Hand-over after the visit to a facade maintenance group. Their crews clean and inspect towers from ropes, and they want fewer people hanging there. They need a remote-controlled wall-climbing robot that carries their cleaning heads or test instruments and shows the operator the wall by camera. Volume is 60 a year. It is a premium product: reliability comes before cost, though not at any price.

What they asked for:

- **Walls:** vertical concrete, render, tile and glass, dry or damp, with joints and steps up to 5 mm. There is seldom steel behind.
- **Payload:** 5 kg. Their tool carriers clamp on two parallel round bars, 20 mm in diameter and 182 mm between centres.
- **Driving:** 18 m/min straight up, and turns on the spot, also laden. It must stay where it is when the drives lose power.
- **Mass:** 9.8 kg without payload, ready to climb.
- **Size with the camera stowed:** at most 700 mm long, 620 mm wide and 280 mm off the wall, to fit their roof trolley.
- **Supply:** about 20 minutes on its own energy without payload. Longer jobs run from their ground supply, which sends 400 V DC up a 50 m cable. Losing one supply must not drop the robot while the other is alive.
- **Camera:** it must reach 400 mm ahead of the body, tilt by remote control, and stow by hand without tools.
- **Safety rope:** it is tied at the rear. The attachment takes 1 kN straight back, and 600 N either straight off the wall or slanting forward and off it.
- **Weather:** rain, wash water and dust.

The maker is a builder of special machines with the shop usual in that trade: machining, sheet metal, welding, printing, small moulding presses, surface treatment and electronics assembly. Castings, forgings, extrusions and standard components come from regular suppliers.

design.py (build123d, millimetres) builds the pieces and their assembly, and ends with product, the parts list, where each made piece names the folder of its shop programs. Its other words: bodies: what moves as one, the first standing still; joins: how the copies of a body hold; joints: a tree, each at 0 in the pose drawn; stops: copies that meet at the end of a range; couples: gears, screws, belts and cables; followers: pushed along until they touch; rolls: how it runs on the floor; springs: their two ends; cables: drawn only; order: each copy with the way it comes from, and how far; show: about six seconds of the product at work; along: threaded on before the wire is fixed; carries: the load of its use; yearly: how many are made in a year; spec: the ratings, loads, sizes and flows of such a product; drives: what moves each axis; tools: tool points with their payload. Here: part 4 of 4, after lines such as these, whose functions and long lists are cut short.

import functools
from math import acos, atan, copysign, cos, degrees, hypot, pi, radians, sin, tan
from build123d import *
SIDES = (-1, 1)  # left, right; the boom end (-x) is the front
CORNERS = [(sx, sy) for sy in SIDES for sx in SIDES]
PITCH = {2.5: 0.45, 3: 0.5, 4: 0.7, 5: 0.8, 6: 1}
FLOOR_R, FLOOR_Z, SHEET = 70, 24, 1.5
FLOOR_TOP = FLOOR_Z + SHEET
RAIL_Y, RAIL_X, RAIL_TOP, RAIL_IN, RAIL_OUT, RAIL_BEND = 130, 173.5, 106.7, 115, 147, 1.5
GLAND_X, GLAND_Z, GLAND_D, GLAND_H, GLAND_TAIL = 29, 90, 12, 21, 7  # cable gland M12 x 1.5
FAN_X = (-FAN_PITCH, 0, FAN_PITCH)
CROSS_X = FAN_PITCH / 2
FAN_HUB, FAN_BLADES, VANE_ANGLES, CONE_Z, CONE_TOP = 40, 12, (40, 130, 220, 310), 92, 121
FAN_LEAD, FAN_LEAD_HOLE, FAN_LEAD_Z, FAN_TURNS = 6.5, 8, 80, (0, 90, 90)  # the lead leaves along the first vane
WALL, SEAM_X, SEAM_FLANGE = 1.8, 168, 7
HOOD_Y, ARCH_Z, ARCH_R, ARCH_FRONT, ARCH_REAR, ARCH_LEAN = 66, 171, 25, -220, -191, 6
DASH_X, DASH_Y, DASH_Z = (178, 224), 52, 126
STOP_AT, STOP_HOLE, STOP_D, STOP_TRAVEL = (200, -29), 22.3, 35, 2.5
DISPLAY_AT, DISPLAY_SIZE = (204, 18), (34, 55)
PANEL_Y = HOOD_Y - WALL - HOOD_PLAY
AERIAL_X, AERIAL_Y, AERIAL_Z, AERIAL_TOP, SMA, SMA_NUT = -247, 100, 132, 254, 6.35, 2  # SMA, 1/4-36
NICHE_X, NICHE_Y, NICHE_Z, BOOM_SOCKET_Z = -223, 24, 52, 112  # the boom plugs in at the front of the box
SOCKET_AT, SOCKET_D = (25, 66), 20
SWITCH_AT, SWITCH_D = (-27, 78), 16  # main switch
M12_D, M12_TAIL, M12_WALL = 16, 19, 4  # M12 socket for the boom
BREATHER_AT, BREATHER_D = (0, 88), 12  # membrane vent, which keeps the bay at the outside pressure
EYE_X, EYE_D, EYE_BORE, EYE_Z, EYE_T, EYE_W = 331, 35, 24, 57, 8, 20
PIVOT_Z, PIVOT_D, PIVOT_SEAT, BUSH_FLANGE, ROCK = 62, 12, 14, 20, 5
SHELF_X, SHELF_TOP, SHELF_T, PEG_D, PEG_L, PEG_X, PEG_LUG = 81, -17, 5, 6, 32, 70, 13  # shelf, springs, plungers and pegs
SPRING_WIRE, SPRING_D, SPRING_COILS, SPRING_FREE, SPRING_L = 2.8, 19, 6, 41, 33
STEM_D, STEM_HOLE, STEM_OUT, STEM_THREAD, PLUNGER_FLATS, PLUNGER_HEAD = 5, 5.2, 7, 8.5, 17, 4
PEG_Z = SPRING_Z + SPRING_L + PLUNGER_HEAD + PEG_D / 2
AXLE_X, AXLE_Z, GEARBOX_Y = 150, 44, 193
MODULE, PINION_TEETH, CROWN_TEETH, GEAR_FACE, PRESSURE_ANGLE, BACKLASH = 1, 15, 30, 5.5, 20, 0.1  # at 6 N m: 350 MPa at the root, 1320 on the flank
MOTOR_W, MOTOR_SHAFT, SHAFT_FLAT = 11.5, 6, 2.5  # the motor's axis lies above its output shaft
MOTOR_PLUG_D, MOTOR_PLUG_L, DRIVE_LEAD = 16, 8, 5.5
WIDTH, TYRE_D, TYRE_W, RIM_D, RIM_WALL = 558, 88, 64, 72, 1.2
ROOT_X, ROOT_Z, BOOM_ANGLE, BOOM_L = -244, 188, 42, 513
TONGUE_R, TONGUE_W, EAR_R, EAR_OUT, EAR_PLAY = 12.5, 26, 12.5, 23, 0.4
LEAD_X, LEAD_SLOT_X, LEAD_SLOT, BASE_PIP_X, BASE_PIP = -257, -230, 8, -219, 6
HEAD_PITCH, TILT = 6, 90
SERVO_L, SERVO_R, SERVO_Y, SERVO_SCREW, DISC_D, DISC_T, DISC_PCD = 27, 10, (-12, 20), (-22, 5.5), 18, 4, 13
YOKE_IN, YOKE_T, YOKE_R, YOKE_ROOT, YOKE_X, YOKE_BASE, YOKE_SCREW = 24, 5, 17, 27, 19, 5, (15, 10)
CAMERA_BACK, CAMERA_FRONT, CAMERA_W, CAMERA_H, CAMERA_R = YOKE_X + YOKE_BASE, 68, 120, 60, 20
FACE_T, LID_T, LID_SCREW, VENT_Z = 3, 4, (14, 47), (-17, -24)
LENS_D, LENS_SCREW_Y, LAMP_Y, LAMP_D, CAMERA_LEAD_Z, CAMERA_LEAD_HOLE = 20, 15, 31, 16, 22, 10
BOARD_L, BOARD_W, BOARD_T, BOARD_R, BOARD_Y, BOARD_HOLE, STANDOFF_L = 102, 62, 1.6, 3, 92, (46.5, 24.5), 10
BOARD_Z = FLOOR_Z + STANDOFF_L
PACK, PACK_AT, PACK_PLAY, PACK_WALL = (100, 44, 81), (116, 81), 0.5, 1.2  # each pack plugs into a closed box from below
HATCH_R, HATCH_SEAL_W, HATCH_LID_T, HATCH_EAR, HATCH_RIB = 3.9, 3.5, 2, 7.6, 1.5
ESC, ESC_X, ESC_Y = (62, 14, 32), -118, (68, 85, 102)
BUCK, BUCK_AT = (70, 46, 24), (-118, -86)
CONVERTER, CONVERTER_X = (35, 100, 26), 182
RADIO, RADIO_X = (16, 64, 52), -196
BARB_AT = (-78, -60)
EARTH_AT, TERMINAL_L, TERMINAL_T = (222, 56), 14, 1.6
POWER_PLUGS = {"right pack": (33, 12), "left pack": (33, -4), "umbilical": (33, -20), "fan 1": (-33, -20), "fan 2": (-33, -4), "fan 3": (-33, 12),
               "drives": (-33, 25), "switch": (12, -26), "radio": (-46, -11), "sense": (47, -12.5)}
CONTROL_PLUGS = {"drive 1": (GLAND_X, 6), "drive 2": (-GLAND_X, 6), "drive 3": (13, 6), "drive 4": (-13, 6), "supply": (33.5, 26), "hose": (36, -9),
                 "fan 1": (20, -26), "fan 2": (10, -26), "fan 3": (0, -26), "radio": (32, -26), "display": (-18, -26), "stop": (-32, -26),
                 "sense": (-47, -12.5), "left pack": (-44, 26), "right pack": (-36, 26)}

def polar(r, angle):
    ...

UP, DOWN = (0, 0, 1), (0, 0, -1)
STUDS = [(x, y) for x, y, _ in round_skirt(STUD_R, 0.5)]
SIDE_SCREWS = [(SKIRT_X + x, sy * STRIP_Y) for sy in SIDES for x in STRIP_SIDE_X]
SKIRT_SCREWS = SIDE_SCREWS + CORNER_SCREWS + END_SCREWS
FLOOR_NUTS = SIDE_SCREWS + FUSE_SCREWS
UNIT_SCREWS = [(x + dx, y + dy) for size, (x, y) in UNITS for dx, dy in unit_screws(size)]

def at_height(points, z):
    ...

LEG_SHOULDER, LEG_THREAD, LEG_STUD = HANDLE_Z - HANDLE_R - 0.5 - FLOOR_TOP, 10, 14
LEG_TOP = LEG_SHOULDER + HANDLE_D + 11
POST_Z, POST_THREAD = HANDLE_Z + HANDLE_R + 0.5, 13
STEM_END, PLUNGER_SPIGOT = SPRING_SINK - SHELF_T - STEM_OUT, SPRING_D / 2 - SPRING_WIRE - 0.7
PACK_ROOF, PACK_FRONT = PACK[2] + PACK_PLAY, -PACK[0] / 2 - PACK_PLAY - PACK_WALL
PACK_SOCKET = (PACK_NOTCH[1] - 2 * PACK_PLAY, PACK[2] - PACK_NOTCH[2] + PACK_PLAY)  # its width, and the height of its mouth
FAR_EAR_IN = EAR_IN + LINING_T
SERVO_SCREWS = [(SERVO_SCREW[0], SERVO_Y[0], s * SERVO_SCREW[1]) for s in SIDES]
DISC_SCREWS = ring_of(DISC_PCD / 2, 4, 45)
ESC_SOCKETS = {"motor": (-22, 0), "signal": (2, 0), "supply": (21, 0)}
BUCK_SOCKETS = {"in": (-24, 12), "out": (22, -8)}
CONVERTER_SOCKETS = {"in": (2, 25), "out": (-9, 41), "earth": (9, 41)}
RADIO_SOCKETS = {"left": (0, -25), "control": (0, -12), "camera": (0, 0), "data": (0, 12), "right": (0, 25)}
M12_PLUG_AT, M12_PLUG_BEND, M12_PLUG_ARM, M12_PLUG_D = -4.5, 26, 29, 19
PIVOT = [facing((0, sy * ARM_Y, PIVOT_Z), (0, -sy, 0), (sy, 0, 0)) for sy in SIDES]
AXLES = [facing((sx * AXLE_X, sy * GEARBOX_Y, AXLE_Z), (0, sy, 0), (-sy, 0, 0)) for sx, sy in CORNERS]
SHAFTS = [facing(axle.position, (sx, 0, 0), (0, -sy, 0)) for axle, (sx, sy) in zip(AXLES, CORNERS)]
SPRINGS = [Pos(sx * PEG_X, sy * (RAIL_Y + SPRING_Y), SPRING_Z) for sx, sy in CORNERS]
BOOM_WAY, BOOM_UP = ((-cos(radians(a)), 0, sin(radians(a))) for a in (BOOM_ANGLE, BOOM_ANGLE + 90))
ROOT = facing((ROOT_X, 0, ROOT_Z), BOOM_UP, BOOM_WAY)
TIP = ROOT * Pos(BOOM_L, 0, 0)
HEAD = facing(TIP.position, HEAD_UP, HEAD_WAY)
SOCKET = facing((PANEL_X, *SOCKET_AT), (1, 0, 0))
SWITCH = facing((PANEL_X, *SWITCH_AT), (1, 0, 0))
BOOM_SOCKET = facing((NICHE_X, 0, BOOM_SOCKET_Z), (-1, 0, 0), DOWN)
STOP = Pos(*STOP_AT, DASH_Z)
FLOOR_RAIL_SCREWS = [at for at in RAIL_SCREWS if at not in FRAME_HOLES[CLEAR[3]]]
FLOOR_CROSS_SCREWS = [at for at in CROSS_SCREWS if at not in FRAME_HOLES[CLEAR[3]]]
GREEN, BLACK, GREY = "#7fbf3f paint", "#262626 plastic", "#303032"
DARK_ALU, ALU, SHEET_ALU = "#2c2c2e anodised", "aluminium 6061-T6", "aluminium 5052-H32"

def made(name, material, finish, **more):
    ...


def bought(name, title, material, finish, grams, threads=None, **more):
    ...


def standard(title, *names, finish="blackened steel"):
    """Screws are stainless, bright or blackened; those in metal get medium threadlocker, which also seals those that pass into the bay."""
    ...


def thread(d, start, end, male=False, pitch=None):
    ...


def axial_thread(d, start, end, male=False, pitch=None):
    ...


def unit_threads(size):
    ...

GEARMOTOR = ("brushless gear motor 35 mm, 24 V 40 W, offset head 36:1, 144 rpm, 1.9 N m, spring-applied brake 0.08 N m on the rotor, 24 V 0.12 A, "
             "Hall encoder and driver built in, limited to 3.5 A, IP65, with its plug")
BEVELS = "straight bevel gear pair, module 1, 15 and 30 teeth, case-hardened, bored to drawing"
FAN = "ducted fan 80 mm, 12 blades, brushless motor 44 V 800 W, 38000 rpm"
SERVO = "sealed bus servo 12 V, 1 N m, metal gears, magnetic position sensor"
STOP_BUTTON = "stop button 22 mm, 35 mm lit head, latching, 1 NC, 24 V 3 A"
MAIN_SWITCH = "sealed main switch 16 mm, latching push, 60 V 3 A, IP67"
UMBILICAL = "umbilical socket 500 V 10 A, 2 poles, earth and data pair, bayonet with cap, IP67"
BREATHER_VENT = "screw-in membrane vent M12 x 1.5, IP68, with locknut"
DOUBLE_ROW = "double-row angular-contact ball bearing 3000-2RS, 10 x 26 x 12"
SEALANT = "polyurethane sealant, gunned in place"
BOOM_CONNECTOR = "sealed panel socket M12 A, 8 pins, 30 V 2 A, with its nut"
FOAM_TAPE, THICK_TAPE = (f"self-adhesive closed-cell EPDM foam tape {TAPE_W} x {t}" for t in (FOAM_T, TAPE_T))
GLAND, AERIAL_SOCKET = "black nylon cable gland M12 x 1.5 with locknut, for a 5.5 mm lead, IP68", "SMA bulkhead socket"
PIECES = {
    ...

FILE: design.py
    **made("Front insert", "PA12", BLACK), **made("Rear insert", "PA12", BLACK), **made("Rope eye", "aluminium 7075-T6", DARK_ALU),
    **made("Eye frame", "aluminium 7075-T6", DARK_ALU),
    **made("Shell front", "PA12", GREEN), **made("Shell middle", "PA12", GREEN), **made("Shell rear", "PA12", GREEN),
    **made("Lip gasket", "foam", "black foam"), **made("Well seal", "foam", "grey foam"),
    **made("Corner seal", "foam", "black foam"), **made("Front seal", "foam", "black foam"), **made("Rear seal", "foam", "black foam"),
    **made("Front box", "PA12", BLACK), **made("Rear panel", "PA12", BLACK), **made("Pod cover", "PA12", BLACK),
    **made("Handle front", "PA12", f"{GREY} plastic"), **made("Handle rear", "PA12", f"{GREY} plastic"), **made("Handle tube", "aluminium 6063-T6", f"{GREY} anodised"),
    **made("Leg", ALU, f"{GREY} anodised", threads=axial_thread(6, LEG_TOP, LEG_TOP - LEG_STUD, True)), **made("Post", ALU, f"{GREY} anodised", threads=axial_thread(6, 0, POST_THREAD)),
    **made("Pivot bracket", ALU, DARK_ALU), **made("Rocker arm", ALU, DARK_ALU), **made("Pivot pin", "stainless steel 420", "blackened steel"),
    **made("Rocker spring", "spring steel", "black paint"), **made("Plunger", "aluminium 7075-T6", DARK_ALU, threads=axial_thread(STEM_D, STEM_END, STEM_END + STEM_THREAD, True)),
    **made("Stop drum", "acetal (POM)", "black plastic"), **made("Gearbox A", ALU, DARK_ALU), **made("Gearbox B", ALU, DARK_ALU),
    **made("Axle", "stainless steel 303", "stainless steel"), **made("Gearbox cap", ALU, DARK_ALU), **made("Hub", ALU, DARK_ALU), **made("Rim", ALU, "aluminium"), **made("Tyre", "rubber NR", "black rubber"),
    **made("Fan clamp", "PA12", BLACK), **made("Inlet ring", "PA12", BLACK), **made("Screen", SHEET_ALU, "aluminium"),
    **made("Battery box", "PA12", BLACK), **made("Battery lid", "PA12", BLACK), **made("Battery seal", "foam", "black foam"),
    **made("Fuse lid", "PA12", BLACK), **made("Fuse seal", "foam", "black foam"), **made("Power board", "FR4", "green plastic"), **made("Control board", "FR4", "green plastic"),
    **made("Boom base", ALU, DARK_ALU), **made("Clamp knob", ALU, DARK_ALU), **made("Pressure plate", "stainless steel 304", "stainless steel"),
    **made("Root knuckle", "PA12", BLACK), **made("Tip knuckle", "PA12", BLACK),
    **made("Yoke", "PA12", BLACK), **made("Camera case", "PA12", BLACK), **made("Camera lid", "PA12", BLACK),

    **bought("Gearmotor", GEARMOTOR, "aluminium and steel", DARK_ALU, 225), **bought("Gearmotor brake", GEARMOTOR, "steel", DARK_ALU, 55),
    **bought("Gearmotor plug", GEARMOTOR, "PA6-GF30", "black plastic", 4), **bought("Gearmotor shaft", GEARMOTOR, "steel", "steel", 6),
    **bought("Pinion", BEVELS, "case-hardening steel 16MnCr5", "steel", 10), **bought("Crown wheel", BEVELS, "case-hardening steel 16MnCr5", "steel", 22),
    **bought("Pinion bearing inner", DOUBLE_ROW, "bearing steel 100Cr6", "steel", 7), **bought("Pinion bearing outer", DOUBLE_ROW, "bearing steel 100Cr6", "steel", 15),
    **bought("Fan shroud", FAN, "PA6-GF30", "black plastic", 40), **bought("Fan vanes", FAN, "aluminium", "#a8161a anodised", 35),
    **bought("Fan motor", FAN, "steel and copper", "black anodised", 125), **bought("Fan cone", FAN, "PA6-GF30", BLACK, 8),
    **bought("Fan rotor", FAN, "PA6-GF30", "black plastic", 42),
    **bought("Isolating ring", "silicone sleeve 84 x 88 x 15", "silicone", "grey rubber", 9.4),
    **bought("Fan controller", "brushless speed controller 12S 40 A, cased, with telemetry", "aluminium", DARK_ALU, 45, unit_threads(ESC)),
    **bought("Drive converter", "DC converter 36 to 60 V in, 24 V 20 A out, two-quadrant", "aluminium", "aluminium", 120, unit_threads(BUCK)),
    **bought("Umbilical converter", "isolated bus converter 400 V in with 10 A fuse, 50 V 35 A out through an ideal diode, 2.6 kW peak", "aluminium", "aluminium", 190, unit_threads(CONVERTER)),
    **bought("Heat sink", "finned heat sink 100 x 33 x 15, extruded, black anodised", "aluminium", "black anodised", 41),
    **bought("Radio", "video radio and computer 18 to 60 V 8 W, with a short-circuit-proof 12 V 2 A outlet, 2.4 GHz, 1000 m", "aluminium", DARK_ALU, 70, unit_threads(RADIO)),
    **bought("Battery", "plug-in lithium polymer pack 6S 22.2 V 6.5 Ah 15 C, with protection board, 70 A fuse, thermistor and balance contacts", "lithium polymer", "blue plastic", 760),
    **bought("Battery socket", "blind-mate battery socket, 2 poles 60 V 70 A and 2 signal pins, potted, with leads", "PA6-GF30", "black plastic", 8),
    **bought("Display", "panel display 34 x 55, 5 V, serial, IP65", "glass", "#14161c plastic", 18),
    **bought("Stop button", STOP_BUTTON, "PA6-GF30", "black plastic", 22, axial_thread(22, 0, -12, True, 1.5)),
    **bought("Stop cap", STOP_BUTTON, "PC", "#c2d66a plastic", 5), **bought("Stop nut", STOP_BUTTON, "PA6", "black plastic", 1, axial_thread(22, 0, 3, False, 1.5)),
    **bought("Main switch", MAIN_SWITCH, "stainless steel 304", "blackened steel", 16, axial_thread(SWITCH_D, 0, -15, True, 1)),
    **bought("Switch nut", MAIN_SWITCH, "brass", "nickel", 2.4, axial_thread(SWITCH_D, 0, 3, False, 1)),
    **bought("Umbilical socket", UMBILICAL, "aluminium", DARK_ALU, 25, axial_thread(SOCKET_D, 0, -14, True, 1)),
    **bought("Socket ring", UMBILICAL, "aluminium", "nickel", 6), **bought("Socket cap", UMBILICAL, "PA6", BLACK, 5),
    **bought("Socket nut", UMBILICAL, "brass", "nickel", 4, axial_thread(SOCKET_D, 0, 3, False, 1)),
    **bought("Breather", BREATHER_VENT, "PA6", "black plastic", 2.5, axial_thread(BREATHER_D, 0, -10, True, 1.5)),
    **bought("Breather nut", BREATHER_VENT, "PA6", "black plastic", 1, axial_thread(BREATHER_D, 0, 5, False, 1.5)),
    **bought("Boom socket", BOOM_CONNECTOR, "brass", "nickel", 21, [*axial_thread(M12_D, 0, -15, True, 1.5), *axial_thread(12, 4, -5, False, 1)]),
    **bought("Boom socket nut", BOOM_CONNECTOR, "brass", "nickel", 2.8, axial_thread(M12_D, 0, 3, False, 1.5)),
    **bought("Boom plug", "angled twin plug M12 A, 8 pins, IP67, for two leads of 2.1 to 3 mm", "PA6-GF30", "black plastic", 23, axial_thread(12, 0, 8.5, True, 1)),
    **bought("Earth terminal", "crimp ring terminal for an M4 stud and 2.5 mm2 wire", "copper", "tin-plated copper", 1.3),
    **bought("Aerial socket", AERIAL_SOCKET, "brass", "brass", 3, axial_thread(SMA, 0, 11, True, 0.706)),
    **bought("Aerial nut", AERIAL_SOCKET, "brass", "brass", 0.4, axial_thread(SMA, 0, SMA_NUT, False, 0.706)),
    **bought("Aerial", "elbow rod aerial 2.4 GHz 5 dBi, SMA", "ABS", "black plastic", 14, axial_thread(SMA, 0, 8, False, 0.706)),
    **bought("Boom tube", "roll-wrapped carbon fibre tube 16 x 14 x 432", "carbon fibre", BLACK, 32),
    **bought("Servo", SERVO, "aluminium", "black anodised", 48, [thread(2.5, at, (at[0], at[1] + 6, at[2])) for at in SERVO_SCREWS]),
    **bought("Servo disc", SERVO, "aluminium", "black anodised", 4, [thread(2.5, (x, YOKE_IN, z), (x, YOKE_IN - DISC_T + 0.3, z)) for x, z in DISC_SCREWS]),
    **bought("Camera", "sealed camera module 4K, 12 V 2.5 W, with window", "aluminium", "black anodised", 40, [thread(2.5, (s * LENS_SCREW_Y, 0, 0), (s * LENS_SCREW_Y, 0, -6)) for s in SIDES]),
    **bought("Lamp", "sealed LED lamp 16 mm, 12 V 1 W", "PC", "clear", 8),
    **bought("Rail sealant", SEALANT, "polyurethane rubber", "black rubber", 3.2), **bought("Lead sealant", SEALANT, "polyurethane rubber", "black rubber", 0.5),
    **bought("Peg", "grooved pin 6 x 32, half-length taper grooves, ISO 8745, stainless", "stainless steel 303", "blackened steel", 7),
    **bought("Friction washer", "friction washer 25 x 13 x 1, moulded brake lining", "friction lining", "dark grey plastic", 0.7),
    **bought("Disc spring", "disc spring 20 x 10.2 x 0.8, 1.35 high when free, 748 N as fitted", "spring steel 51CrV4", "blackened steel", 1.46),
    **bought("Arch tape", THICK_TAPE, "foam", "black foam", 0.7), **bought("Tail tape", THICK_TAPE, "foam", "black foam", 0.5), **bought("Eye tape", FOAM_TAPE, "foam", "black foam", 0.1),
    **bought("Sealing washer", "sealing washer 3 x 6 x 0.5, PTFE", "PTFE", "black plastic", 0.03),
    **bought("Spacer", "aluminium round spacer M3 x 3, plain, outside 6", "aluminium", "aluminium", 0.16),
    **bought("Pivot bush", "flanged composite bush 12 x 14 x 9, flange 20", "mild steel strip with sintered bronze and PTFE lining", "tin-plated steel", 4),
    **bought("Idler bush", "flanged plain bush 5 x 7 x 5, flange 11, plastic", "filled pa6 with solid lubricant", "dark grey plastic", 0.2),
    **bought("Idler screw", "shoulder screw 5 x 6, M4, 12.9", "alloy steel 12.9", "blackened steel", 3.4, axial_thread(4, -2, -8, True)),
    **bought("Key", "parallel key DIN6885 A 4 x 4 x 10, steel C45", "steel C45", "bright steel", 1.2),
    **bought("Shaft seal", "rotary shaft seal 12 x 22 x 7, type AS, nbr", "rubber", "black rubber", 4.1),
    **bought("Gland", GLAND, "PA6", "black plastic", 3.9, axial_thread(GLAND_D, 0, -GLAND_TAIL, True, 1.5)),
    **bought("Gland nut", GLAND, "PA6", "black plastic", 1, axial_thread(GLAND_D, 0, 5, False, 1.5)),
    **bought("Hose barb", "hose barb fitting M5, for hose of 2.5 mm bore, straight, brass", "brass", "brass", 2.5, axial_thread(5, -0.8, -4.5, True)),
    **bought("Large washer", "large washer ISO7093 M5, 15 x 1, stainless", "stainless steel 304", "stainless steel", 1.2),

    **standard("BEARING 6901", "Axle bearing inner", "Axle bearing outer", finish="steel"),
    **standard("ORING 13x2", "Leg seal", finish="black rubber"), **standard("INSERT M3x5.7", "Hood thread", "Corner thread", "Box thread", finish="brass"),
    **standard("CLINCH M3", "Floor nut", "Rail nut"), **standard("STANDOFF M3x10", "Standoff", finish="steel"), **standard("INSERT M4x8", "Insert", finish="brass"),
    **standard("ISO7040 M5", "Plunger nut"), **standard("ISO4762 M4x45", "Gearbox screw"),
    **standard("ISO4762 M2.5x6", "Skirt stud", finish="stainless steel"), **standard("ISO4762 M2.5x10", "Servo screw"), **standard("ISO4762 M2.5x25", "Motor screw"),
    **standard("ISO4762 M3x14", "Bracket screw"), **standard("ISO4762 M3x16", "Pinch screw"), **standard("ISO4762 M6x50", "Boom bolt"),
    **standard("ISO7380 M2.5x6", "Disc screw"), **standard("ISO7380 M2.5x8", "Camera screw"),
    **standard("ISO7380 M3x6", "Rail screw", "Unit screw", "Board screw"), **standard("ISO7380 M3x8", "Cross member screw", "Cap screw", "Strip screw", "Lip screw", "Hood screw", "Fuse lid screw"),
    **standard("ISO7380 M3x10", "Deck screw", "Sink screw", "Battery lid screw"), **standard("ISO7380 M3x14", "Corner screw"), **standard("ISO7380 M3x20", "Frame screw"),
    **standard("ISO7380 M4x8", "Hub screw", finish="stainless steel"), **standard("ISO7380 M4x12", "Base screw"),
    **standard("ISO7380 M5x10", "Leg screw", "Pivot screw", "Drum screw"), **standard("ISO7380 M5x12", "Wheel screw", finish="stainless steel"),
    **standard("ISO7380 M6x25", "Eye bolt"), **standard("TAPPING 2.2x6.5", "Cover screw"),
    **standard("TAPPING 2.9x8", "Insert screw"), **standard("TAPPING 2.9x13", "Clamp screw", "Yoke screw", "Lid screw"),
    **standard("TAPPING 2.9x16", "Strip tapping screw"), **standard("TAPPING 2.9x19", "Fan screw"),
    **standard("ISO10511 M3", "Pinch nut"), **standard("ISO4035 M5", "Barb nut"), **standard("ISO7089 M6", "Thrust washer"),
    **standard("STUD M4x12", "Earth stud", finish="steel"), **standard("ISO10511 M4", "Earth nut", finish="steel"),
}


def some(name, first, last=None):
    return [f"{name}-{k}" for k in range(first, (last or first) + 1)]


def share(name, k, each):
    """The k-th set of that many copies."""
    return some(name, (k - 1) * each + 1, k * each)


def one_each(k, *names):
    return [f"{name}-{k}" for name in names]


def point(place, x=0, y=0, z=0):
    return [round(v, 3) for v in (place * Pos(x, y, z)).position]


def way(place, x=0, y=0, z=0):
    return [round(b - a, 5) for a, b in zip(place.position, (place * Pos(x, y, z)).position)]


SIDE_NAMES, CORNER_NAMES = ("left", "right"), ("front left", "rear left", "front right", "rear right")
GEARBOXES = ("Gearbox A-1", "Gearbox B-1", "Gearbox B-2", "Gearbox A-2")
CORNER_INSERTS = ("Front insert-1", "Rear insert-1", "Front insert-2", "Rear insert-2")
DRIVES, ROCKERS, FAN_NUMBERS = range(1, 5), (1, 2), (1, 2, 3)


def drive_case(i):
    return [GEARBOXES[i - 1], *one_each(i, "Gearmotor", "Gearmotor brake", "Gearmotor plug", "Pinion bearing outer", "Gearbox cap", "Shaft seal", "Peg", "Stop drum", "Drum screw"),
            *share("Gearbox screw", i, 2), *share("Motor screw", i, 4), *share("Cap screw", i, 2), *share("Axle bearing outer", i, 2)]


BODIES = {
    "body": ["Floor plate-1"],
    **{f"{side} rocker": one_each(k, "Rocker arm", "Pivot pin", "Large washer", "Pivot screw") + drive_case(2 * k - 1) + drive_case(2 * k) for k, side in zip(ROCKERS, SIDE_NAMES)},
    **{f"{corner} wheel": [*one_each(i, "Crown wheel", "Axle", "Hub", "Rim", "Tyre", "Wheel screw"), f"Large washer-{i + 2}", *share("Key", i, 2), *share("Axle bearing inner", i, 2), *share("Hub screw", i, 3)]
       for i, corner in zip(DRIVES, CORNER_NAMES)},
    **{f"{corner} pinion": one_each(i, "Pinion", "Gearmotor shaft", "Pinion bearing inner") for i, corner in zip(DRIVES, CORNER_NAMES)},
    **{f"{corner} plunger": one_each(i, "Plunger", "Plunger nut") for i, corner in zip(DRIVES, CORNER_NAMES)},
    **{f"fan {j}": [f"Fan rotor-{j}"] for j in FAN_NUMBERS},
    "knob": ["Clamp knob-1", "Boom bolt-1", "Thrust washer-1"],
    "boom": [*one_each(1, "Root knuckle", "Boom tube", "Tip knuckle", "Servo", "Idler screw"), "Insert-5", *some("Pinch screw", 1, 4), *some("Pinch nut", 1, 4), *some("Servo screw", 1, 2)],
    "head": [*one_each(1, "Servo disc", "Yoke", "Idler bush", "Camera case", "Camera lid", "Camera"), *some("Disc screw", 1, 4), *some("Yoke screw", 1, 4), *some("Lid screw", 1, 4),
             *some("Camera screw", 1, 2), *some("Lamp", 1, 2)],
    "stop cap": ["Stop cap-1"],
}


def joined(how, copies, *others):
    return [[copy, other, how] for copy in copies for other in others]


JOINS = [
    *joined("press", some("Floor nut", 1, len(FLOOR_NUTS)) + some("Standoff", 1, 8) + ["Earth stud-1"], "Floor plate-1"),
    *joined("press", some("Spacer", 1, len(SKIRT_SCREWS)), "Skirt-1"),
    *(join for k in ROCKERS for join in [
        *joined("press", share("Rail nut", k, 6) + share("Rail nut", k + 4, 3), f"Rail-{k}"),
        *joined("glue", [f"Lip gasket-{k}"], f"Rail-{k}"), *joined("press", share("Pivot bush", k, 2), f"Pivot bracket-{k}"),
        *joined("press", [f"Pivot pin-{k}", *share("Peg", k, 2)], f"Rocker arm-{k}"), *joined("glue", [f"Rail sealant-{k}"], f"Rail-{k}", "Floor plate-1"),
        *joined("glue", ["Floor plate-1", f"Battery socket-{k}"], f"Battery box-{k}"), [f"Battery seal-{k}", f"Battery lid-{k}", "glue"]]),
    ["Fuse seal-1", "Fuse lid-1", "glue"],
    *(join for i in DRIVES for join in [
        *joined("press", share("Axle bearing inner", i, 2), f"Axle-{i}"), [f"Pinion bearing inner-{i}", f"Pinion-{i}", "press"],
        [f"Shaft seal-{i}", f"Gearbox cap-{i}", "press"], [f"Tyre-{i}", f"Rim-{i}", "glue"]]),
    *(join for j in FAN_NUMBERS for join in [
        *joined("clamp", share("Fan clamp", j, 2), f"Isolating ring-{j}"), [f"Isolating ring-{j}", f"Fan shroud-{j}", "press"],
        *joined("glue", one_each(j, "Well seal", "Lead sealant"), f"Fan shroud-{j}")]),
    *joined("glue", ["Shell front-1", "Shell rear-1"], "Shell middle-1"), ["Display-1", "Shell rear-1", "glue"],
    *joined("glue", ["Corner seal-1", "Corner seal-3"], "Shell front-1"), *joined("glue", ["Corner seal-2", "Corner seal-4"], "Shell rear-1"),
    *joined("glue", ["Front seal-1", *some("Rear seal", 1, 2)], "Floor plate-1"),
    ["Arch tape-1", "Front box-1", "glue"], ["Tail tape-1", "Rear panel-1", "glue"], ["Eye tape-1", "Rope eye-1", "glue"],
    *joined("press", some("Insert", 1, 2) + some("Hood thread", 1, 8), "Front box-1"), *joined("press", some("Insert", 3, 4), "Handle front-1"), ["Insert-5", "Tip knuckle-1", "press"],
    *joined("press", some("Hood thread", 9, 12), "Rear panel-1"), *(join for k in ROCKERS for join in joined("press", share("Box thread", k, 4), f"Battery box-{k}")),
    *(join for i, name in zip(DRIVES, CORNER_INSERTS) for join in joined("press", share("Corner thread", i, 2), name)),
    *joined("glue", some("Handle tube", 1, 2), "Handle front-1", "Handle rear-1"),
    *joined("clamp", ["Root knuckle-1", "Tip knuckle-1"], "Boom tube-1"), ["Boom bolt-1", "Clamp knob-1", "glue"],
    ["Friction washer-1", "Pressure plate-1", "glue"], ["Friction washer-2", "Boom base-1", "glue"],
    ["Idler bush-1", "Yoke-1", "press"], *joined("glue", some("Lamp", 1, 2), "Camera case-1"),
]

HEAD_DROOP = BOOM_ANGLE - HEAD_PITCH
PLUNGER_TRAVEL = PEG_X * sin(radians(ROCK)) + (PEG_Z - PIVOT_Z) * (1 - cos(radians(ROCK)))
JOINTS = [
    *({"name": f"{side} rocker", "type": "hinge", "on": "body", "moves": f"{side} rocker", "at": point(place), "axis": [0, 1, 0], "range": [-ROCK, ROCK],
       "holds_by": one_each(2 * k, "Plunger", "Peg"), "lifted": True} for k, side, place in zip(ROCKERS, SIDE_NAMES, PIVOT)),
    *({"name": f"{corner} plunger", "type": "slide", "on": "body", "moves": f"{corner} plunger", "at": point(place), "axis": [0, 0, -1], "range": [0, round(PLUNGER_TRAVEL, 1)]}
      for corner, place in zip(CORNER_NAMES, SPRINGS)),
    *({"name": f"{corner} {what}", "type": "hinge", "on": f"{corner.split()[1]} rocker", "moves": f"{corner} {what}", "at": point(place), "axis": axis}
      for what, places, axis in (("wheel", AXLES, [0, 1, 0]), ("pinion", SHAFTS, [1, 0, 0])) for corner, place in zip(CORNER_NAMES, places)),
    # The fans turn clockwise, seen from the deck, and so draw the air out of the chamber
    *({"name": f"fan {j}", "type": "hinge", "on": "body", "moves": f"fan {j}", "at": [x, 0, CONE_Z], "axis": [0, 0, -1]} for j, x in zip(FAN_NUMBERS, FAN_X)),
    {"name": "knob", "type": "screw", "on": "body", "moves": "knob", "at": point(ROOT), "axis": [0, -1, 0], "pitch": PITCH[6], "range": [0, 360 * (EAR_OUT - FAR_EAR_IN + 1) // PITCH[6]], "comes_out": True},
    {"name": "boom", "type": "hinge", "on": "body", "moves": "boom", "at": point(ROOT), "axis": [0, 1, 0], "range": [-BOOM_ANGLE, 180 - BOOM_ANGLE],
     "after": {"knob": 90}, "holds_by": ["Friction washer-2", "Root knuckle-1"]},
    {"name": "camera tilt", "type": "hinge", "on": "boom", "moves": "head", "at": point(TIP), "axis": [0, 1, 0], "range": [HEAD_DROOP - TILT, HEAD_DROOP + TILT]},
    {"name": "stop", "type": "slide", "on": "body", "moves": "stop cap", "at": point(STOP), "axis": [0, 0, -1], "range": [0, STOP_TRAVEL], "holds_by": ["Stop button-1", "Stop cap-1"]},
]

# Supply rails
#   400 V, 6 A: ground box, umbilical, rear socket, fused umbilical converter. The socket's earth and the converter's case each have a wire to the stud in the floor, whose anodising is masked there.
#   44 to 50 V, 62 A peak: umbilical converter and the two packs in series, joined on the power board behind the main switch.
#     Nothing charges in the robot: the packs come out through the floor, and a balance charger reads each one's cells and thermistor. They are changed as a pair;
#     the controller doesn't start the fans if they differ by more than 0.5 V.
#   24 V, 20 A: drive converter, from the power board's 15 A fuse. It feeds the drives, 4 x 3.5 A at their limit, and their brakes, 0.5 A.
#   50 V, 0.7 A: radio, with the boom's 12 V, from a 2 A fuse and a lead of its own on the power board. Only its serial lines reach the control board.
#   3.3 V: controller and sensors alone, from the 50 V rail by their own fuse and the sense lead, or else from the 24 V; 100 uF carry them while another fuse blows.
#   5 V, 0.5 A: display, from the 24 V by a regulator of its own. So no short in radio, boom, display or drives takes the fans' control with it.
#   Fuses: those of fans, drive converter and radio are blades behind a lid in the floor; those of the drive channels reset themselves.
# Loads and inputs
#   Fans 1 to 3: each has its controller, a 25 A fuse and two supply wires from the power board, a three-phase lead, and a signal lead from the control board.
#   Gear motors 1 to 4: driver, Hall encoder and brake are built in; one six-core lead each from a 4 A channel of the control board, through a gland in the rail.
#   Brakes: springs apply them; a transistor on the control board releases them from the drives' own supply.
#   Tilt servo with its sensor, camera and lamps: 12 V and data from the radio, through the socket in the front box and two leads inside the boom.
#   Stop button: its closed contact holds the control board's relay, which feeds the four drive channels and their brakes; the fans keep running.
#   Battery: the sense lead brings the packs' current and the volts of each pack and of the rail to the control board; each pack's thermistor has a lead of its own.
#     Display and radio show the charge; at 30 % the operator is warned, and at 20 % the robot may only descend.
#   Main switch: charges the rail's 2 mF through 6.8 ohms, with 7.4 A at most, and a tenth of a second later turns the power board's two main transistors on.
#   Display and radio: serial ports of the control board. Chamber pressure: hose from the floor to the board's sensor.

def lead(d, *corners, finish="black rubber"):
    """A cable along these corners, each bent at 3.3 diameters. A corner is a point on the body, or (link, point)."""
    links, points = zip(*[(c[0], Vector(c[1])) if isinstance(c[0], str) else ("body", Vector(c)) for c in corners])
    ways = [(b - a).normalized() for a, b in zip(points, points[1:])]
    through = [(links[0], points[0], ways[0])]
    for link, at, before, after in zip(links[1:], points[1:], ways, ways[1:]):
        half = radians(before.get_angle(after)) / 2
        reach = 3.3 * d * tan(half)
        middle = [(link, at + (after - before).normalized() * 3.3 * d * (1 / cos(half) - 1), (before + after).normalized())] if half > 0.4 else []
        through += [(link, at - before * reach, before), *middle, (link, at + after * reach, after)]
    through.append((links[-1], points[-1], ways[-1]))
    kept = [p for p, following in zip(through, through[1:]) if (p[1] - following[1]).length > 1] + through[-1:]
    return {"d": d, "finish": finish, "through": [[link, [round(v, 2) for v in at], [round(v, 3) for v in heading]] for link, at, heading in kept]}


def rising(x, y, low, high):
    return [(x, y, low), (x, y, high)]


def from_power(plug, z):
    x, y = POWER_PLUGS[plug]
    return rising(x, BOARD_Y + y, BOARD_Z + BOARD_T, z)


def from_control(plug, z):
    x, y = CONTROL_PLUGS[plug]
    return rising(-x, -BOARD_Y - y, BOARD_Z + BOARD_T, z)


def from_unit(size, at, socket, z):
    return rising(at[0] + socket[0], at[1] + socket[1], FLOOR_TOP + size[2] + 1, z)


def from_radio(socket, z, aside=0):
    return from_unit(RADIO, (RADIO_X + aside, 0), RADIO_SOCKETS[socket], z)


def from_controller(j, socket, z):
    return from_unit(ESC, (ESC_X, ESC_Y[j - 1]), ESC_SOCKETS[socket], z)


INNER_LANE, OUTER_LANE, END_LANE = CROSS_X - 9, CROSS_X + 9, 164  # between fans and cross members, and behind the last fan
SIDE_LANE = 52  # between the fans and the battery boxes
PACK_LEAD = (PACK_AT[0] + PACK_FRONT - HATCH_RIB, FLOOR_Z + (PACK_SOCKET[1] + PACK_ROOF) / 2)


def pair(d, pitch, *corners):
    """Minus and plus, one above the other; where they come down to a plug, they stand side by side at its pitch."""
    wires = []
    for s, finish in zip(SIDES, ("black rubber", "red rubber")):
        points = [Vector(at) + (0, 0, s * (d + 0.2) / 2) for at in corners]
        for end, bend, beyond in ((0, 1, 2), (-1, -2, -3)):
            if corners[end][:2] == corners[bend][:2]:
                aside = Vector(s * copysign(pitch / 2, corners[bend][0] - corners[beyond][0]), 0, 0)
                points[end], points[bend] = Vector(corners[end]) + aside, points[bend] + aside
        wires.append(lead(d, *map(tuple, points), finish=finish))
    return wires


def fan_lead(j, z):
    """Three cores of 2.5 mm2."""
    angle, y = VANE_ANGLES[0] + FAN_TURNS[j - 1], (*ESC_Y[:2], SIDE_LANE)[j - 1]
    start, turn = ((FAN_X[j - 1] + dx, dy, FAN_LEAD_Z) for dx, dy in (polar(r, angle) for r in (16, y / sin(radians(angle)))))
    lane = [(20, y, FAN_LEAD_Z), (-25, 58, z), (-50, 62, z)] * (j == 3)
    return lead(FAN_LEAD, start, turn, *lane, *from_controller(j, "motor", z)[::-1])


def signal_lead(j):
    z, y = 46 + 4 * j, ESC_Y[j - 1] - 8.5
    return lead(2.5, *from_control(f"fan {j}", z), (-INNER_LANE, -40, z), (-INNER_LANE, 56, z), (-74, y, z), (-86, y, 66), (-104, y, 68), *from_controller(j, "signal", 68)[::-1], finish="grey rubber")


def drive_lead(i):
    (sx, sy), rocker = CORNERS[i - 1], SIDE_NAMES[i > 2] + " rocker"
    x, outlet = sx * GLAND_X, AXLE_Z + MOTOR_W + MOTOR_PLUG_D / 2 + 2
    outside = [*((rocker, at) for at in rising(x, sy * GEARBOX_Y, outlet, GLAND_Z)), (x, sy * (RAIL_Y + GLAND_H + 2), GLAND_Z)]
    round_plugs = [(x, 115), (19, 103), (19, 72), (INNER_LANE, 32)] if sx > 0 else [(x, 108), (-INNER_LANE, 76)]
    crossing = at_height([*round_plugs, (sx * INNER_LANE, -60)], GLAND_Z) * (sy > 0)
    return lead(DRIVE_LEAD, *outside, *crossing, *from_control(f"drive {i}", GLAND_Z)[::-1])


def earth_wire(*corners):
    return lead(2.5, *corners, finish="green rubber")


def from_converter(socket, z):
    return from_unit(CONVERTER, (CONVERTER_X, 0), CONVERTER_SOCKETS[socket], z)


def from_pack(sy, aside=0):
    return PACK_LEAD[0], sy * PACK_AT[1] + aside, PACK_LEAD[1]


def boom_lead(d, y, low, *end):
    """The loop under the plug gives the slack for folding the boom."""
    x, _, z = point(BOOM_SOCKET, M12_PLUG_ARM, 0, M12_PLUG_AT + M12_PLUG_BEND)
    return lead(d, *rising(x, y, z, low), *rising(NICHE_X - 4, NICHE_Y - 5 + y, low, 130), *rising(LEAD_X, y, 160, ROOT_Z + (ROOT_X - LEAD_X) * tan(radians(BOOM_ANGLE))),
                ("boom", point(ROOT, 30, -y)), *end)


XT60, XT30 = 7.2, 5  # pitches of the power plugs
EARTH_Z, EARTH_IN = [FLOOR_TOP + 2.1 + k * TERMINAL_T for k in range(2)], TERMINAL_L - 5
CABLES = [
    lead(5, point(SOCKET, z=-14), (218, *SOCKET_AT), (218, SOCKET_AT[0], 100), *from_converter("in", 100)[::-1], finish="orange rubber"),
    earth_wire(point(SOCKET, 6, 0, -14), *rising(EARTH_AT[0], SOCKET_AT[0] + 6, SOCKET_AT[1], EARTH_Z[0]), (EARTH_AT[0], EARTH_AT[1] - EARTH_IN, EARTH_Z[0])),
    earth_wire(*from_converter("earth", 66), *rising(199, EARTH_AT[1], 66, EARTH_Z[1]), (EARTH_AT[0] - EARTH_IN, EARTH_AT[1], EARTH_Z[1])),
    # 6 mm2 from the converter, 4 mm2 from the packs, 2.5 mm2 to the fans and the drives
    *pair(5.2, XT60, *from_converter("out", 84), (140, SIDE_LANE, 84), (100, SIDE_LANE, 68), (56, SIDE_LANE, 68), *from_power("umbilical", 68)[::-1]),
    *pair(4.4, XT60, from_pack(1), (53, *from_pack(1)[1:]), *from_power("right pack", PACK_LEAD[1])[::-1]),
    *pair(4.4, XT60, from_pack(-1), (INNER_LANE, *from_pack(-1)[1:]), (INNER_LANE, 58, PACK_LEAD[1]), *from_power("left pack", PACK_LEAD[1])[::-1]),
    *(wire for j in FAN_NUMBERS for wire in pair(3.6, XT30, *from_power(f"fan {j}", 73), *from_controller(j, "supply", 73)[::-1])),
    *(fan_lead(j, z) for j, z in zip(FAN_NUMBERS, (82, 84, 98))),
    *(signal_lead(j) for j in FAN_NUMBERS),
    *pair(3, XT30, *from_power("drives", 64), (-OUTER_LANE, 108, 64), (-OUTER_LANE, -74, 64), *from_unit(BUCK, BUCK_AT, BUCK_SOCKETS["in"], 64)[::-1]),
    *pair(3.6, XT30, *from_unit(BUCK, BUCK_AT, BUCK_SOCKETS["out"], 66), *from_control("supply", 66)[::-1]),
    *(drive_lead(i) for i in DRIVES),
    lead(4, *from_power("sense", 56), *from_control("sense", 56)[::-1], finish="grey rubber"),
    lead(2, from_pack(-1, -4.5), (52, *from_pack(-1, -4.5)[1:]), *from_control("left pack", PACK_LEAD[1])[::-1], finish="grey rubber"),
    lead(2, from_pack(1, -4.5), (52.5, *from_pack(1, -4.5)[1:]), (52.5, 70, 56), (52.5, -100, 56), *from_control("right pack", 56)[::-1], finish="grey rubber"),
    lead(3, point(SWITCH, z=-26), (END_LANE - 3, *SWITCH_AT), (END_LANE - 3, 30, 62), (140, SIDE_LANE, 50), (45, SIDE_LANE, 50), *from_power("switch", 50)[::-1]),
    lead(3, point(STOP, z=-30), (*STOP_AT, 84), (160, -SIDE_LANE, 84), (55, -SIDE_LANE, 84), *from_control("stop", 84)[::-1]),
    lead(3, (*DISPLAY_AT, DASH_Z - 10), (*DISPLAY_AT, 104), (174, -10, 92), (END_LANE, -36, 78), (140, -SIDE_LANE, 77), (40, -SIDE_LANE, 77), *from_control("display", 77)[::-1], finish="grey rubber"),
    lead(3, *from_power("radio", 48), (-66, 55, 48), (-150, 54, 48), (-168, 30, 70), (-168, 8, 106), *from_radio("control", 106, 3.5)[::-1], finish="red rubber"),
    lead(3, *from_radio("control", 92, -3.5), (-160, -52, 85), *from_control("radio", 85)[::-1], finish="grey rubber"),
    lead(3, point(SOCKET, -6, 0, -14), (204, SOCKET_AT[0] - 6, SOCKET_AT[1]), (204, -SIDE_LANE, 60), (40, -SIDE_LANE, 62), (0, -57, 66), (-60, -55, 76), (-164, -50, 76), (-176, 12, 94), *from_radio("data", 94)[::-1], finish="blue rubber"),
    *(lead(2, *from_radio(side, AERIAL_Z), (AERIAL_X, sy * 36, AERIAL_Z), (AERIAL_X, sy * (PANEL_Y - WALL - 7), AERIAL_Z)) for sy, side in zip(SIDES, SIDE_NAMES)),
    lead(3, *from_radio("camera", 88), (RADIO_X + 10, 0, BOOM_SOCKET_Z), point(BOOM_SOCKET, z=-M12_TAIL)),
    boom_lead(2.4, 1.5, 61, ("boom", point(TIP, -SERVO_L, -1.5))),
    boom_lead(3, -1.3, 58, ("boom", point(TIP, -39, 1.3)), ("boom", point(TIP, -28, 0, 21)), ("head", point(HEAD, 4, 0, CAMERA_LEAD_Z + 4)), ("head", point(HEAD, 16, 0, CAMERA_LEAD_Z)),
              ("head", point(HEAD, 34, 0, CAMERA_LEAD_Z)), ("head", point(HEAD, CAMERA_FRONT - FACE_T - 20, 0, 8))),
    *(lead(1.2, *(("head", point(HEAD, CAMERA_FRONT - FACE_T - back, s * y, z)) for back, y in ((20, 14), (27, 14), (27, LAMP_Y), (10, LAMP_Y))), finish=finish)
      for s in SIDES for z, finish in ((3, "red rubber"), (-3, "black rubber"))),
    lead(4, *rising(*BARB_AT, FLOOR_TOP + 12, 57), *from_control("hose", 57)[::-1], finish="clear"),
]


def put(copies, source=None, travel=40, **more):
    return {"put": [copies] if isinstance(copies, str) else copies, **({"from": list(source), "travel": travel} if source else {}), **more}


def group(name, *steps):
    return {"group": name, "steps": list(steps)}


def bearing(name, k):
    return one_each(k, f"{name} bearing inner", f"{name} bearing outer")


def drive_steps(i):
    sx, sy = CORNERS[i - 1]
    out, inward, back, keyway = (0, sy, 0), (0, -sy, 0), (-sx, 0, 0), way(AXLES[i - 1], 1)
    return [
        group(f"pinion {i}", put(f"Pinion-{i}"), put(bearing("Pinion", i), back, 10)),
        group(f"axle {i}", put(f"Axle-{i}"), put(bearing("Axle", 2 * i - 1), inward, 10), put(f"Key-{2 * i - 1}", keyway, 10), put(f"Crown wheel-{i}", out), put(bearing("Axle", 2 * i), out)),
        group(f"cap {i}", put(f"Gearbox cap-{i}"), put(f"Shaft seal-{i}", out, 10)),
        group(f"drive {i}", put(GEARBOXES[i - 1]), put(f"@axle {i}", out), put(f"@cap {i}", out, 30), put(share("Cap screw", i, 2), out, 30), put(f"Key-{2 * i}", keyway, 10),
              put(f"@pinion {i}", back, 20), put(one_each(i, "Gearmotor", "Gearmotor brake", "Gearmotor plug", "Gearmotor shaft"), back, 20), put(share("Motor screw", i, 4), back, 75)),
        group(f"wheel {i}", put(f"Rim-{i}"), put(f"Tyre-{i}", out, 70), put(f"Hub-{i}", inward, 25), put(share("Hub screw", i, 3), out, 55)),
    ]


def side_steps(k):
    out, inward = (0, SIDES[k - 1], 0), (0, -SIDES[k - 1], 0)
    return [
        group(f"rail {k}", put(f"Rail-{k}"), put(share("Rail nut", k, 6), UP, 5), put(share("Rail nut", k + 4, 3), DOWN, 5), put(share("Gland", k, 2), out, 10),
              put(share("Gland nut", k, 2), inward, 10), put(f"Lip gasket-{k}", UP, 5)),
        group(f"bracket {k}", put(f"Pivot bracket-{k}"), put(f"Pivot bush-{2 * k - 1}", inward, 12), put(f"Pivot bush-{2 * k}", out, 12),
              put(share("Rocker spring", k, 2), UP, 30), put(share("Plunger", k, 2), UP, 50), put(share("Plunger nut", k, 2), DOWN, 10)),
        group(f"battery box {k}", put(f"Battery box-{k}"), put(share("Box thread", k, 4), DOWN, 10), put(f"Battery socket-{k}", (-1, 0, 0), 30)),
        group(f"battery lid {k}", put(f"Battery lid-{k}"), put(f"Battery seal-{k}", UP, 5)),
        group(f"rocker {k}", put(f"Rocker arm-{k}"), put(f"Pivot pin-{k}", out, 50), put(share("Peg", k, 2), inward, 12), put(share("Stop drum", k, 2), inward, 10), put(share("Drum screw", k, 2), inward)),
    ]


def bracket_steps(k):
    """The bracket's foot is bedded in sealant, which shuts the rail's holes behind it."""
    out = (0, SIDES[k - 1], 0)
    return [put(f"@bracket {k}", out), put(share("Bracket screw", k, 4), out)]


def fan_steps(j):
    return group(f"fan {j}", put(one_each(j, "Fan shroud", "Fan vanes", "Fan motor", "Fan cone", "Fan rotor")), put(f"Isolating ring-{j}", DOWN, 25), put(f"Well seal-{j}", UP, 30),
                 put(f"Lead sealant-{j}", in_place="poured"),
                 put(f"Fan clamp-{2 * j - 1}", (1, 0, 0), 50), put(f"Fan clamp-{2 * j}", (-1, 0, 0), 50),
                 put(f"Clamp screw-{2 * j - 1}", (1, 0, 0), 20), put(f"Clamp screw-{2 * j}", (-1, 0, 0), 20))


def from_each_side(name, each, travel, first=1):
    return [put(some(name, first + k * each, first + (k + 1) * each - 1), (0, sy, 0), travel) for k, sy in enumerate(SIDES)]


REAR, FRONT = (1, 0, 0), (-1, 0, 0)
ORDER = [
    *(step for i in DRIVES for step in drive_steps(i)), *(step for k in ROCKERS for step in side_steps(k)), *(fan_steps(j) for j in FAN_NUMBERS),
    group("front box", put("Front box-1"), put(some("Insert", 1, 2) + some("Hood thread", 7, 8), UP, 12), *from_each_side("Hood thread", 3, 10),
          *(put(f"Aerial socket-{k}", path=[[0, -24 * sy, 0], [60, 0, 0]]) for k, sy in enumerate(SIDES, 1)), *from_each_side("Aerial nut", 1, 14),
          put("Boom socket-1", FRONT, 40), put("Boom socket nut-1", REAR, 20), put("Arch tape-1", UP, 150)),
    group("rear panel", put("Rear panel-1"), *from_each_side("Hood thread", 2, 10, 9), put(one_each(1, "Umbilical socket", "Socket ring", "Socket cap"), REAR, 20), put("Socket nut-1", FRONT, 20),
          put("Main switch-1", REAR, 30), put("Switch nut-1", FRONT, 30), put("Breather-1", REAR, 14), put("Breather nut-1", FRONT, 14),
          put(some("Pod cover", 1, 2), UP, 5), put(some("Cover screw", 1, 8), UP, 10), put("Tail tape-1", UP, 85)),
    *(group(f"corner {i}", put(name), put(share("Corner thread", i, 2), DOWN, 10)) for i, name in zip(DRIVES, CORNER_INSERTS)),
    group("fuse lid", put("Fuse lid-1"), put("Fuse seal-1", UP, 5)),
    group("shell", put("Shell middle-1"), put("Shell front-1", FRONT, 10), put("Shell rear-1", REAR, 10), put("Display-1", UP, 15),
          put(["Stop button-1", "Stop cap-1"], UP, 35), put("Stop nut-1", DOWN, 35), put(["Corner seal-1", "Corner seal-3"], REAR, 5), put(["Corner seal-2", "Corner seal-4"], FRONT, 5),
          *(put(f"@corner {i}", UP, 10) for i in DRIVES), put(some("Insert screw", 1, 4), UP, 12)),
    group("frame", put("@rail 1"), put(some("Cross member", 1, 2), (0, 1, 0), 10), *bracket_steps(1), put("@rail 2", (0, 1, 0), 20), *bracket_steps(2)),
    *(group(f"leg {n}", put(f"Leg-{n}"), put(f"Leg seal-{n}", DOWN, 95)) for n in range(1, 5)),
    group("skirt", put("Wear lip-1"), put("Skirt-1", UP, 10), put(some("Skirt stud", 1, len(STUDS)), UP, 12), put(some("Spacer", 1, len(SKIRT_SCREWS)), UP, 5)),
    group("handle", put("Handle front-1"), put(some("Insert", 3, 4), UP, 12), put(some("Handle tube", 1, 2), REAR, 25), put("Handle rear-1", REAR, 25)),
    group("knob", put("Clamp knob-1"), put("Boom bolt-1", (0, -1, 0), 60), put("Thrust washer-1", (0, 1, 0), 42)),
    group("boom base", put("Boom base-1"), put("Friction washer-2", (0, -1, 0), 5)),
    group("pressure plate", put("Pressure plate-1"), put("Friction washer-1", (0, 1, 0), 5)),
    group("camera", put("Camera case-1"), put(some("Lamp", 1, 2), path=[way(HEAD, -5), way(HEAD, z=-50)]), put("Camera-1", path=[way(HEAD, -6), way(HEAD, z=-50)]),
          put(some("Camera screw", 1, 2), way(HEAD, 1), 12), put("Camera lid-1", way(HEAD, z=-1), 10), put(some("Lid screw", 1, 4), way(HEAD, z=-1), 16)),
    group("head", put("Yoke-1"), put("Idler bush-1", way(HEAD, y=1), 8), put("@camera", way(HEAD, 1), 10), put(some("Yoke screw", 1, 4), way(HEAD, -1), 45)),
    group("tip", put("Tip knuckle-1"), put("Insert-5", way(TIP, y=-1), 12), put(["Servo-1", "Servo disc-1"], way(TIP, y=1), 36), put(some("Servo screw", 1, 2), way(TIP, y=-1), 16),
          put("@head", way(HEAD, 1), 45), put("Idler screw-1", way(TIP, y=-1), 16), put(some("Disc screw", 1, 4), way(HEAD, y=1), 10)),
    group("boom", put("Root knuckle-1"), put("Boom tube-1", BOOM_WAY, 35), put("@tip", BOOM_WAY, 35), put(some("Pinch screw", 1, 4), BOOM_UP, 20), put(some("Pinch nut", 1, 4), way(ROOT, z=-1), 10)),

    put("Floor plate-1"), put(some("Floor nut", 1, len(FLOOR_NUTS)), UP, 5), put([*some("Standoff", 1, 8), "Earth stud-1"], DOWN, 12),
    put("@frame", UP, 10), put(some("Rail screw", 1, len(FLOOR_RAIL_SCREWS)) + some("Cross member screw", 1, len(FLOOR_CROSS_SCREWS)), DOWN, 10),
    put(some("Rail sealant", 1, 2), in_place="poured"),
    *(step for k, sy in zip(ROCKERS, SIDES) for step in [put(f"@rocker {k}", (0, sy, 0), 55), put(f"Large washer-{k}", (0, -sy, 0), 10), put(f"Pivot screw-{k}", (0, -sy, 0), 14)]),
    *(step for i, (_, sy) in zip(DRIVES, CORNERS) for step in [put(f"@drive {i}", (0, sy, 0), 10), put(share("Gearbox screw", i, 2), (0, sy, 0), 50)]),
    put("Eye frame-1", DOWN, 10), put(some("Frame screw", 1, 6), DOWN, 24), put("Rope eye-1", UP, 10), put(some("Eye bolt", 1, 2), DOWN, 30),
    put(["Front seal-1", *some("Rear seal", 1, 2)], UP, 35), put("Eye tape-1", UP, 35),
    put("Hose barb-1", UP, 10), put("Barb nut-1", DOWN, 10), put("Earth terminal-1", UP, 12), put("Earth terminal-2", UP, 12), put("Earth nut-1", UP, 12),
    *(put(f"@battery box {k}", UP, 110) for k in ROCKERS), *(put(f"@fan {j}", UP, 110) for j in FAN_NUMBERS),
    put(some("Inlet ring", 1, 3), DOWN, 10), put(some("Screen", 1, 3), DOWN, 10), put(some("Fan screw", 1, 12), DOWN, 24),
    put([*some("Fan controller", 1, 3), *one_each(1, "Drive converter", "Umbilical converter", "Radio")], UP, 110), put(some("Unit screw", 1, len(UNIT_SCREWS)), DOWN, 10),
    put("Heat sink-1", DOWN, 10), put(some("Sink screw", 1, 2), DOWN, 24),
    put(["Power board-1", "Control board-1"], UP, 100), put(some("Board screw", 1, 8), UP, 100),
    put("@fuse lid", DOWN, 15), put(some("Fuse lid screw", 1, 2), DOWN, 15),
    put("@front box", UP, 70), put("@rear panel", UP, 45), put("@shell", UP, 150),
    put(some("Sealing washer", 1, 4), UP, 5), *from_each_side("Sealing washer", 2, 5, 5), put(some("Lip screw", 1, 6) + some("Deck screw", 1, 4), UP, 16),
    *from_each_side("Hood screw", 3, 14), put(some("Hood screw", 7, 8), UP, 14), *from_each_side("Hood screw", 2, 14, 9),
    *(put(f"@leg {n}", UP, 150) for n in range(1, 5)), put(some("Leg screw", 1, 4), DOWN, 14), put("@handle", UP, 45), put(some("Post", 1, 4), UP, 15),
    put("@skirt", DOWN, 25), put(some("Side strip", 1, 2) + some("End strip", 1, 2), DOWN, 25),
    put(some("Strip screw", 1, len(SIDE_SCREWS)) + some("Corner screw", 1, 8) + some("Strip tapping screw", 1, 8), DOWN, 25),
    put("@boom base", UP, 10), put(some("Base screw", 1, 4), UP),
    put("@boom", BOOM_WAY), put("@pressure plate", REAR, 30), put("Disc spring-1", (0, -1, 0), 10), put("Disc spring-2", (0, -1, 0), 10), put("@knob", (0, -1, 0), 55),
    put("Boom plug-1", FRONT), *from_each_side("Aerial", 1, 14),
    *(step for i, (_, sy) in zip(DRIVES, CORNERS) for step in [put(f"@wheel {i}", (0, sy, 0), 30), put(f"Large washer-{i + 2}", (0, sy, 0), 50), put(f"Wheel screw-{i}", (0, sy, 0), 60)]),
    put(some("Battery", 1, 2), DOWN, 110), *(put(f"@battery lid {k}", DOWN, 25) for k in ROCKERS), put(some("Battery lid screw", 1, 8), DOWN, 25),
]

product = {
    "name": "Wall-climbing robot with three ducted fans and a camera boom",
    "yearly": 60,
    "pieces": PIECES,
    "bodies": BODIES,
    "joins": JOINS,
    "joints": JOINTS,
    "stops": [
        *({"joint": f"{SIDE_NAMES[sy > 0]} rocker", "at": sx * ROCK, "between": [f"Stop drum-{i}", "Floor plate-1"]} for i, (sx, sy) in zip(DRIVES, CORNERS)),
        *({"joint": f"{corner} plunger", "at": 0, "between": [f"Plunger nut-{i}", f"Pivot bracket-{(i + 1) // 2}"]} for i, corner in zip(DRIVES, CORNER_NAMES)),
        {"joint": "boom", "at": -BOOM_ANGLE, "between": ["Root knuckle-1", "Boom base-1"]},
        {"joint": "boom", "at": 180 - BOOM_ANGLE, "between": ["Boom tube-1", "Handle rear-1"]},
    ],
    "couples": [{"follows": f"{corner} pinion", "drive": f"{corner} wheel", "ratio": sx * sy * CROWN_TEETH / PINION_TEETH, "between": one_each(i, "Pinion", "Crown wheel")}
                for i, corner, (sx, sy) in zip(DRIVES, CORNER_NAMES, CORNERS)],
    "followers": [{"joint": f"{corner} plunger", "between": one_each(i, "Plunger", "Peg"), "toward": -1} for i, corner in zip(DRIVES, CORNER_NAMES)],
    "springs": [{"copy": f"Rocker spring-{i}", "from": ["body", point(place)], "to": [f"{corner} plunger", point(place, z=SPRING_L)]} for i, corner, place in zip(DRIVES, CORNER_NAMES, SPRINGS)],
    "rolls": {"along": [-1, 0, 0], "wheels": [[f"{corner} wheel", f"Tyre-{i}"] for i, corner in zip(DRIVES, CORNER_NAMES)]},
    "drives": [
        # 1.9 N m through the 2:1 bevel pair, and 3.2 at the driver's limit; laden, the lower wheels ask 2.6 in a climb and 4.3 in a turn. Each brake holds 5.8
        *({"joint": f"{corner} wheel", "by": one_each(i, "Gearmotor", "Gearmotor shaft"), "rated": 3.6, "peak": 6, "speed": 432, "brake": True} for i, corner in zip(DRIVES, CORNER_NAMES)),
        *({"joint": f"fan {j}", "by": one_each(j, "Fan motor", "Fan rotor"), "rated": 0.15, "peak": 0.2, "speed": 228000} for j in FAN_NUMBERS),
        {"joint": "camera tilt", "by": ["Servo-1", "Servo disc-1"], "rated": 0.5, "peak": 1, "speed": 60},
    ],
    # The payload is clamped across both tubes of the handle
    "tools": [{"on": "Handle tube-1", "at": [0, 0, ARCH_Z], "payload_kg": 5}],
    "cables": CABLES,
    "order": ORDER,
    "show": [
        {"move": {f"fan {j}": 720 for j in FAN_NUMBERS}, "seconds": 1, "steady": True},
        {"move": {"roll": 300, "camera tilt": -50, **{f"fan {j}": 2160 for j in FAN_NUMBERS}}, "seconds": 1.5},
        {"move": {"roll": 0, "camera tilt": 60, **{f"fan {j}": 3600 for j in FAN_NUMBERS}}, "seconds": 1.5},
        {"move": {"knob": 90, "camera tilt": HEAD_DROOP}, "seconds": 0.5},
        {"move": {"boom": 180 - BOOM_ANGLE}, "seconds": 1.5},
    ],
    "carries": [{"on": some("Handle tube", 1, 2), "newtons": 50}],
    # Volts, watts and hours are those on battery without payload, from 80 % of 289 Wh; laden it takes 1250 W for 11 minutes, or the umbilical, which brings 400 V DC
    "spec": {"grams": 9800, "size": [None, WIDTH, None], "volts": 44.4, "watts": 700, "run_hours": 0.33,
             "loads": [{"on": "Rope eye-1", "newtons": newtons, "way": pull, "at": [EYE_X, 0, EYE_Z - EYE_T / 2]} for newtons, pull in ((1000, [1, 0, 0]), (600, [0, 0, 1]), (600, [-0.8, 0, 0.6]))]},
}
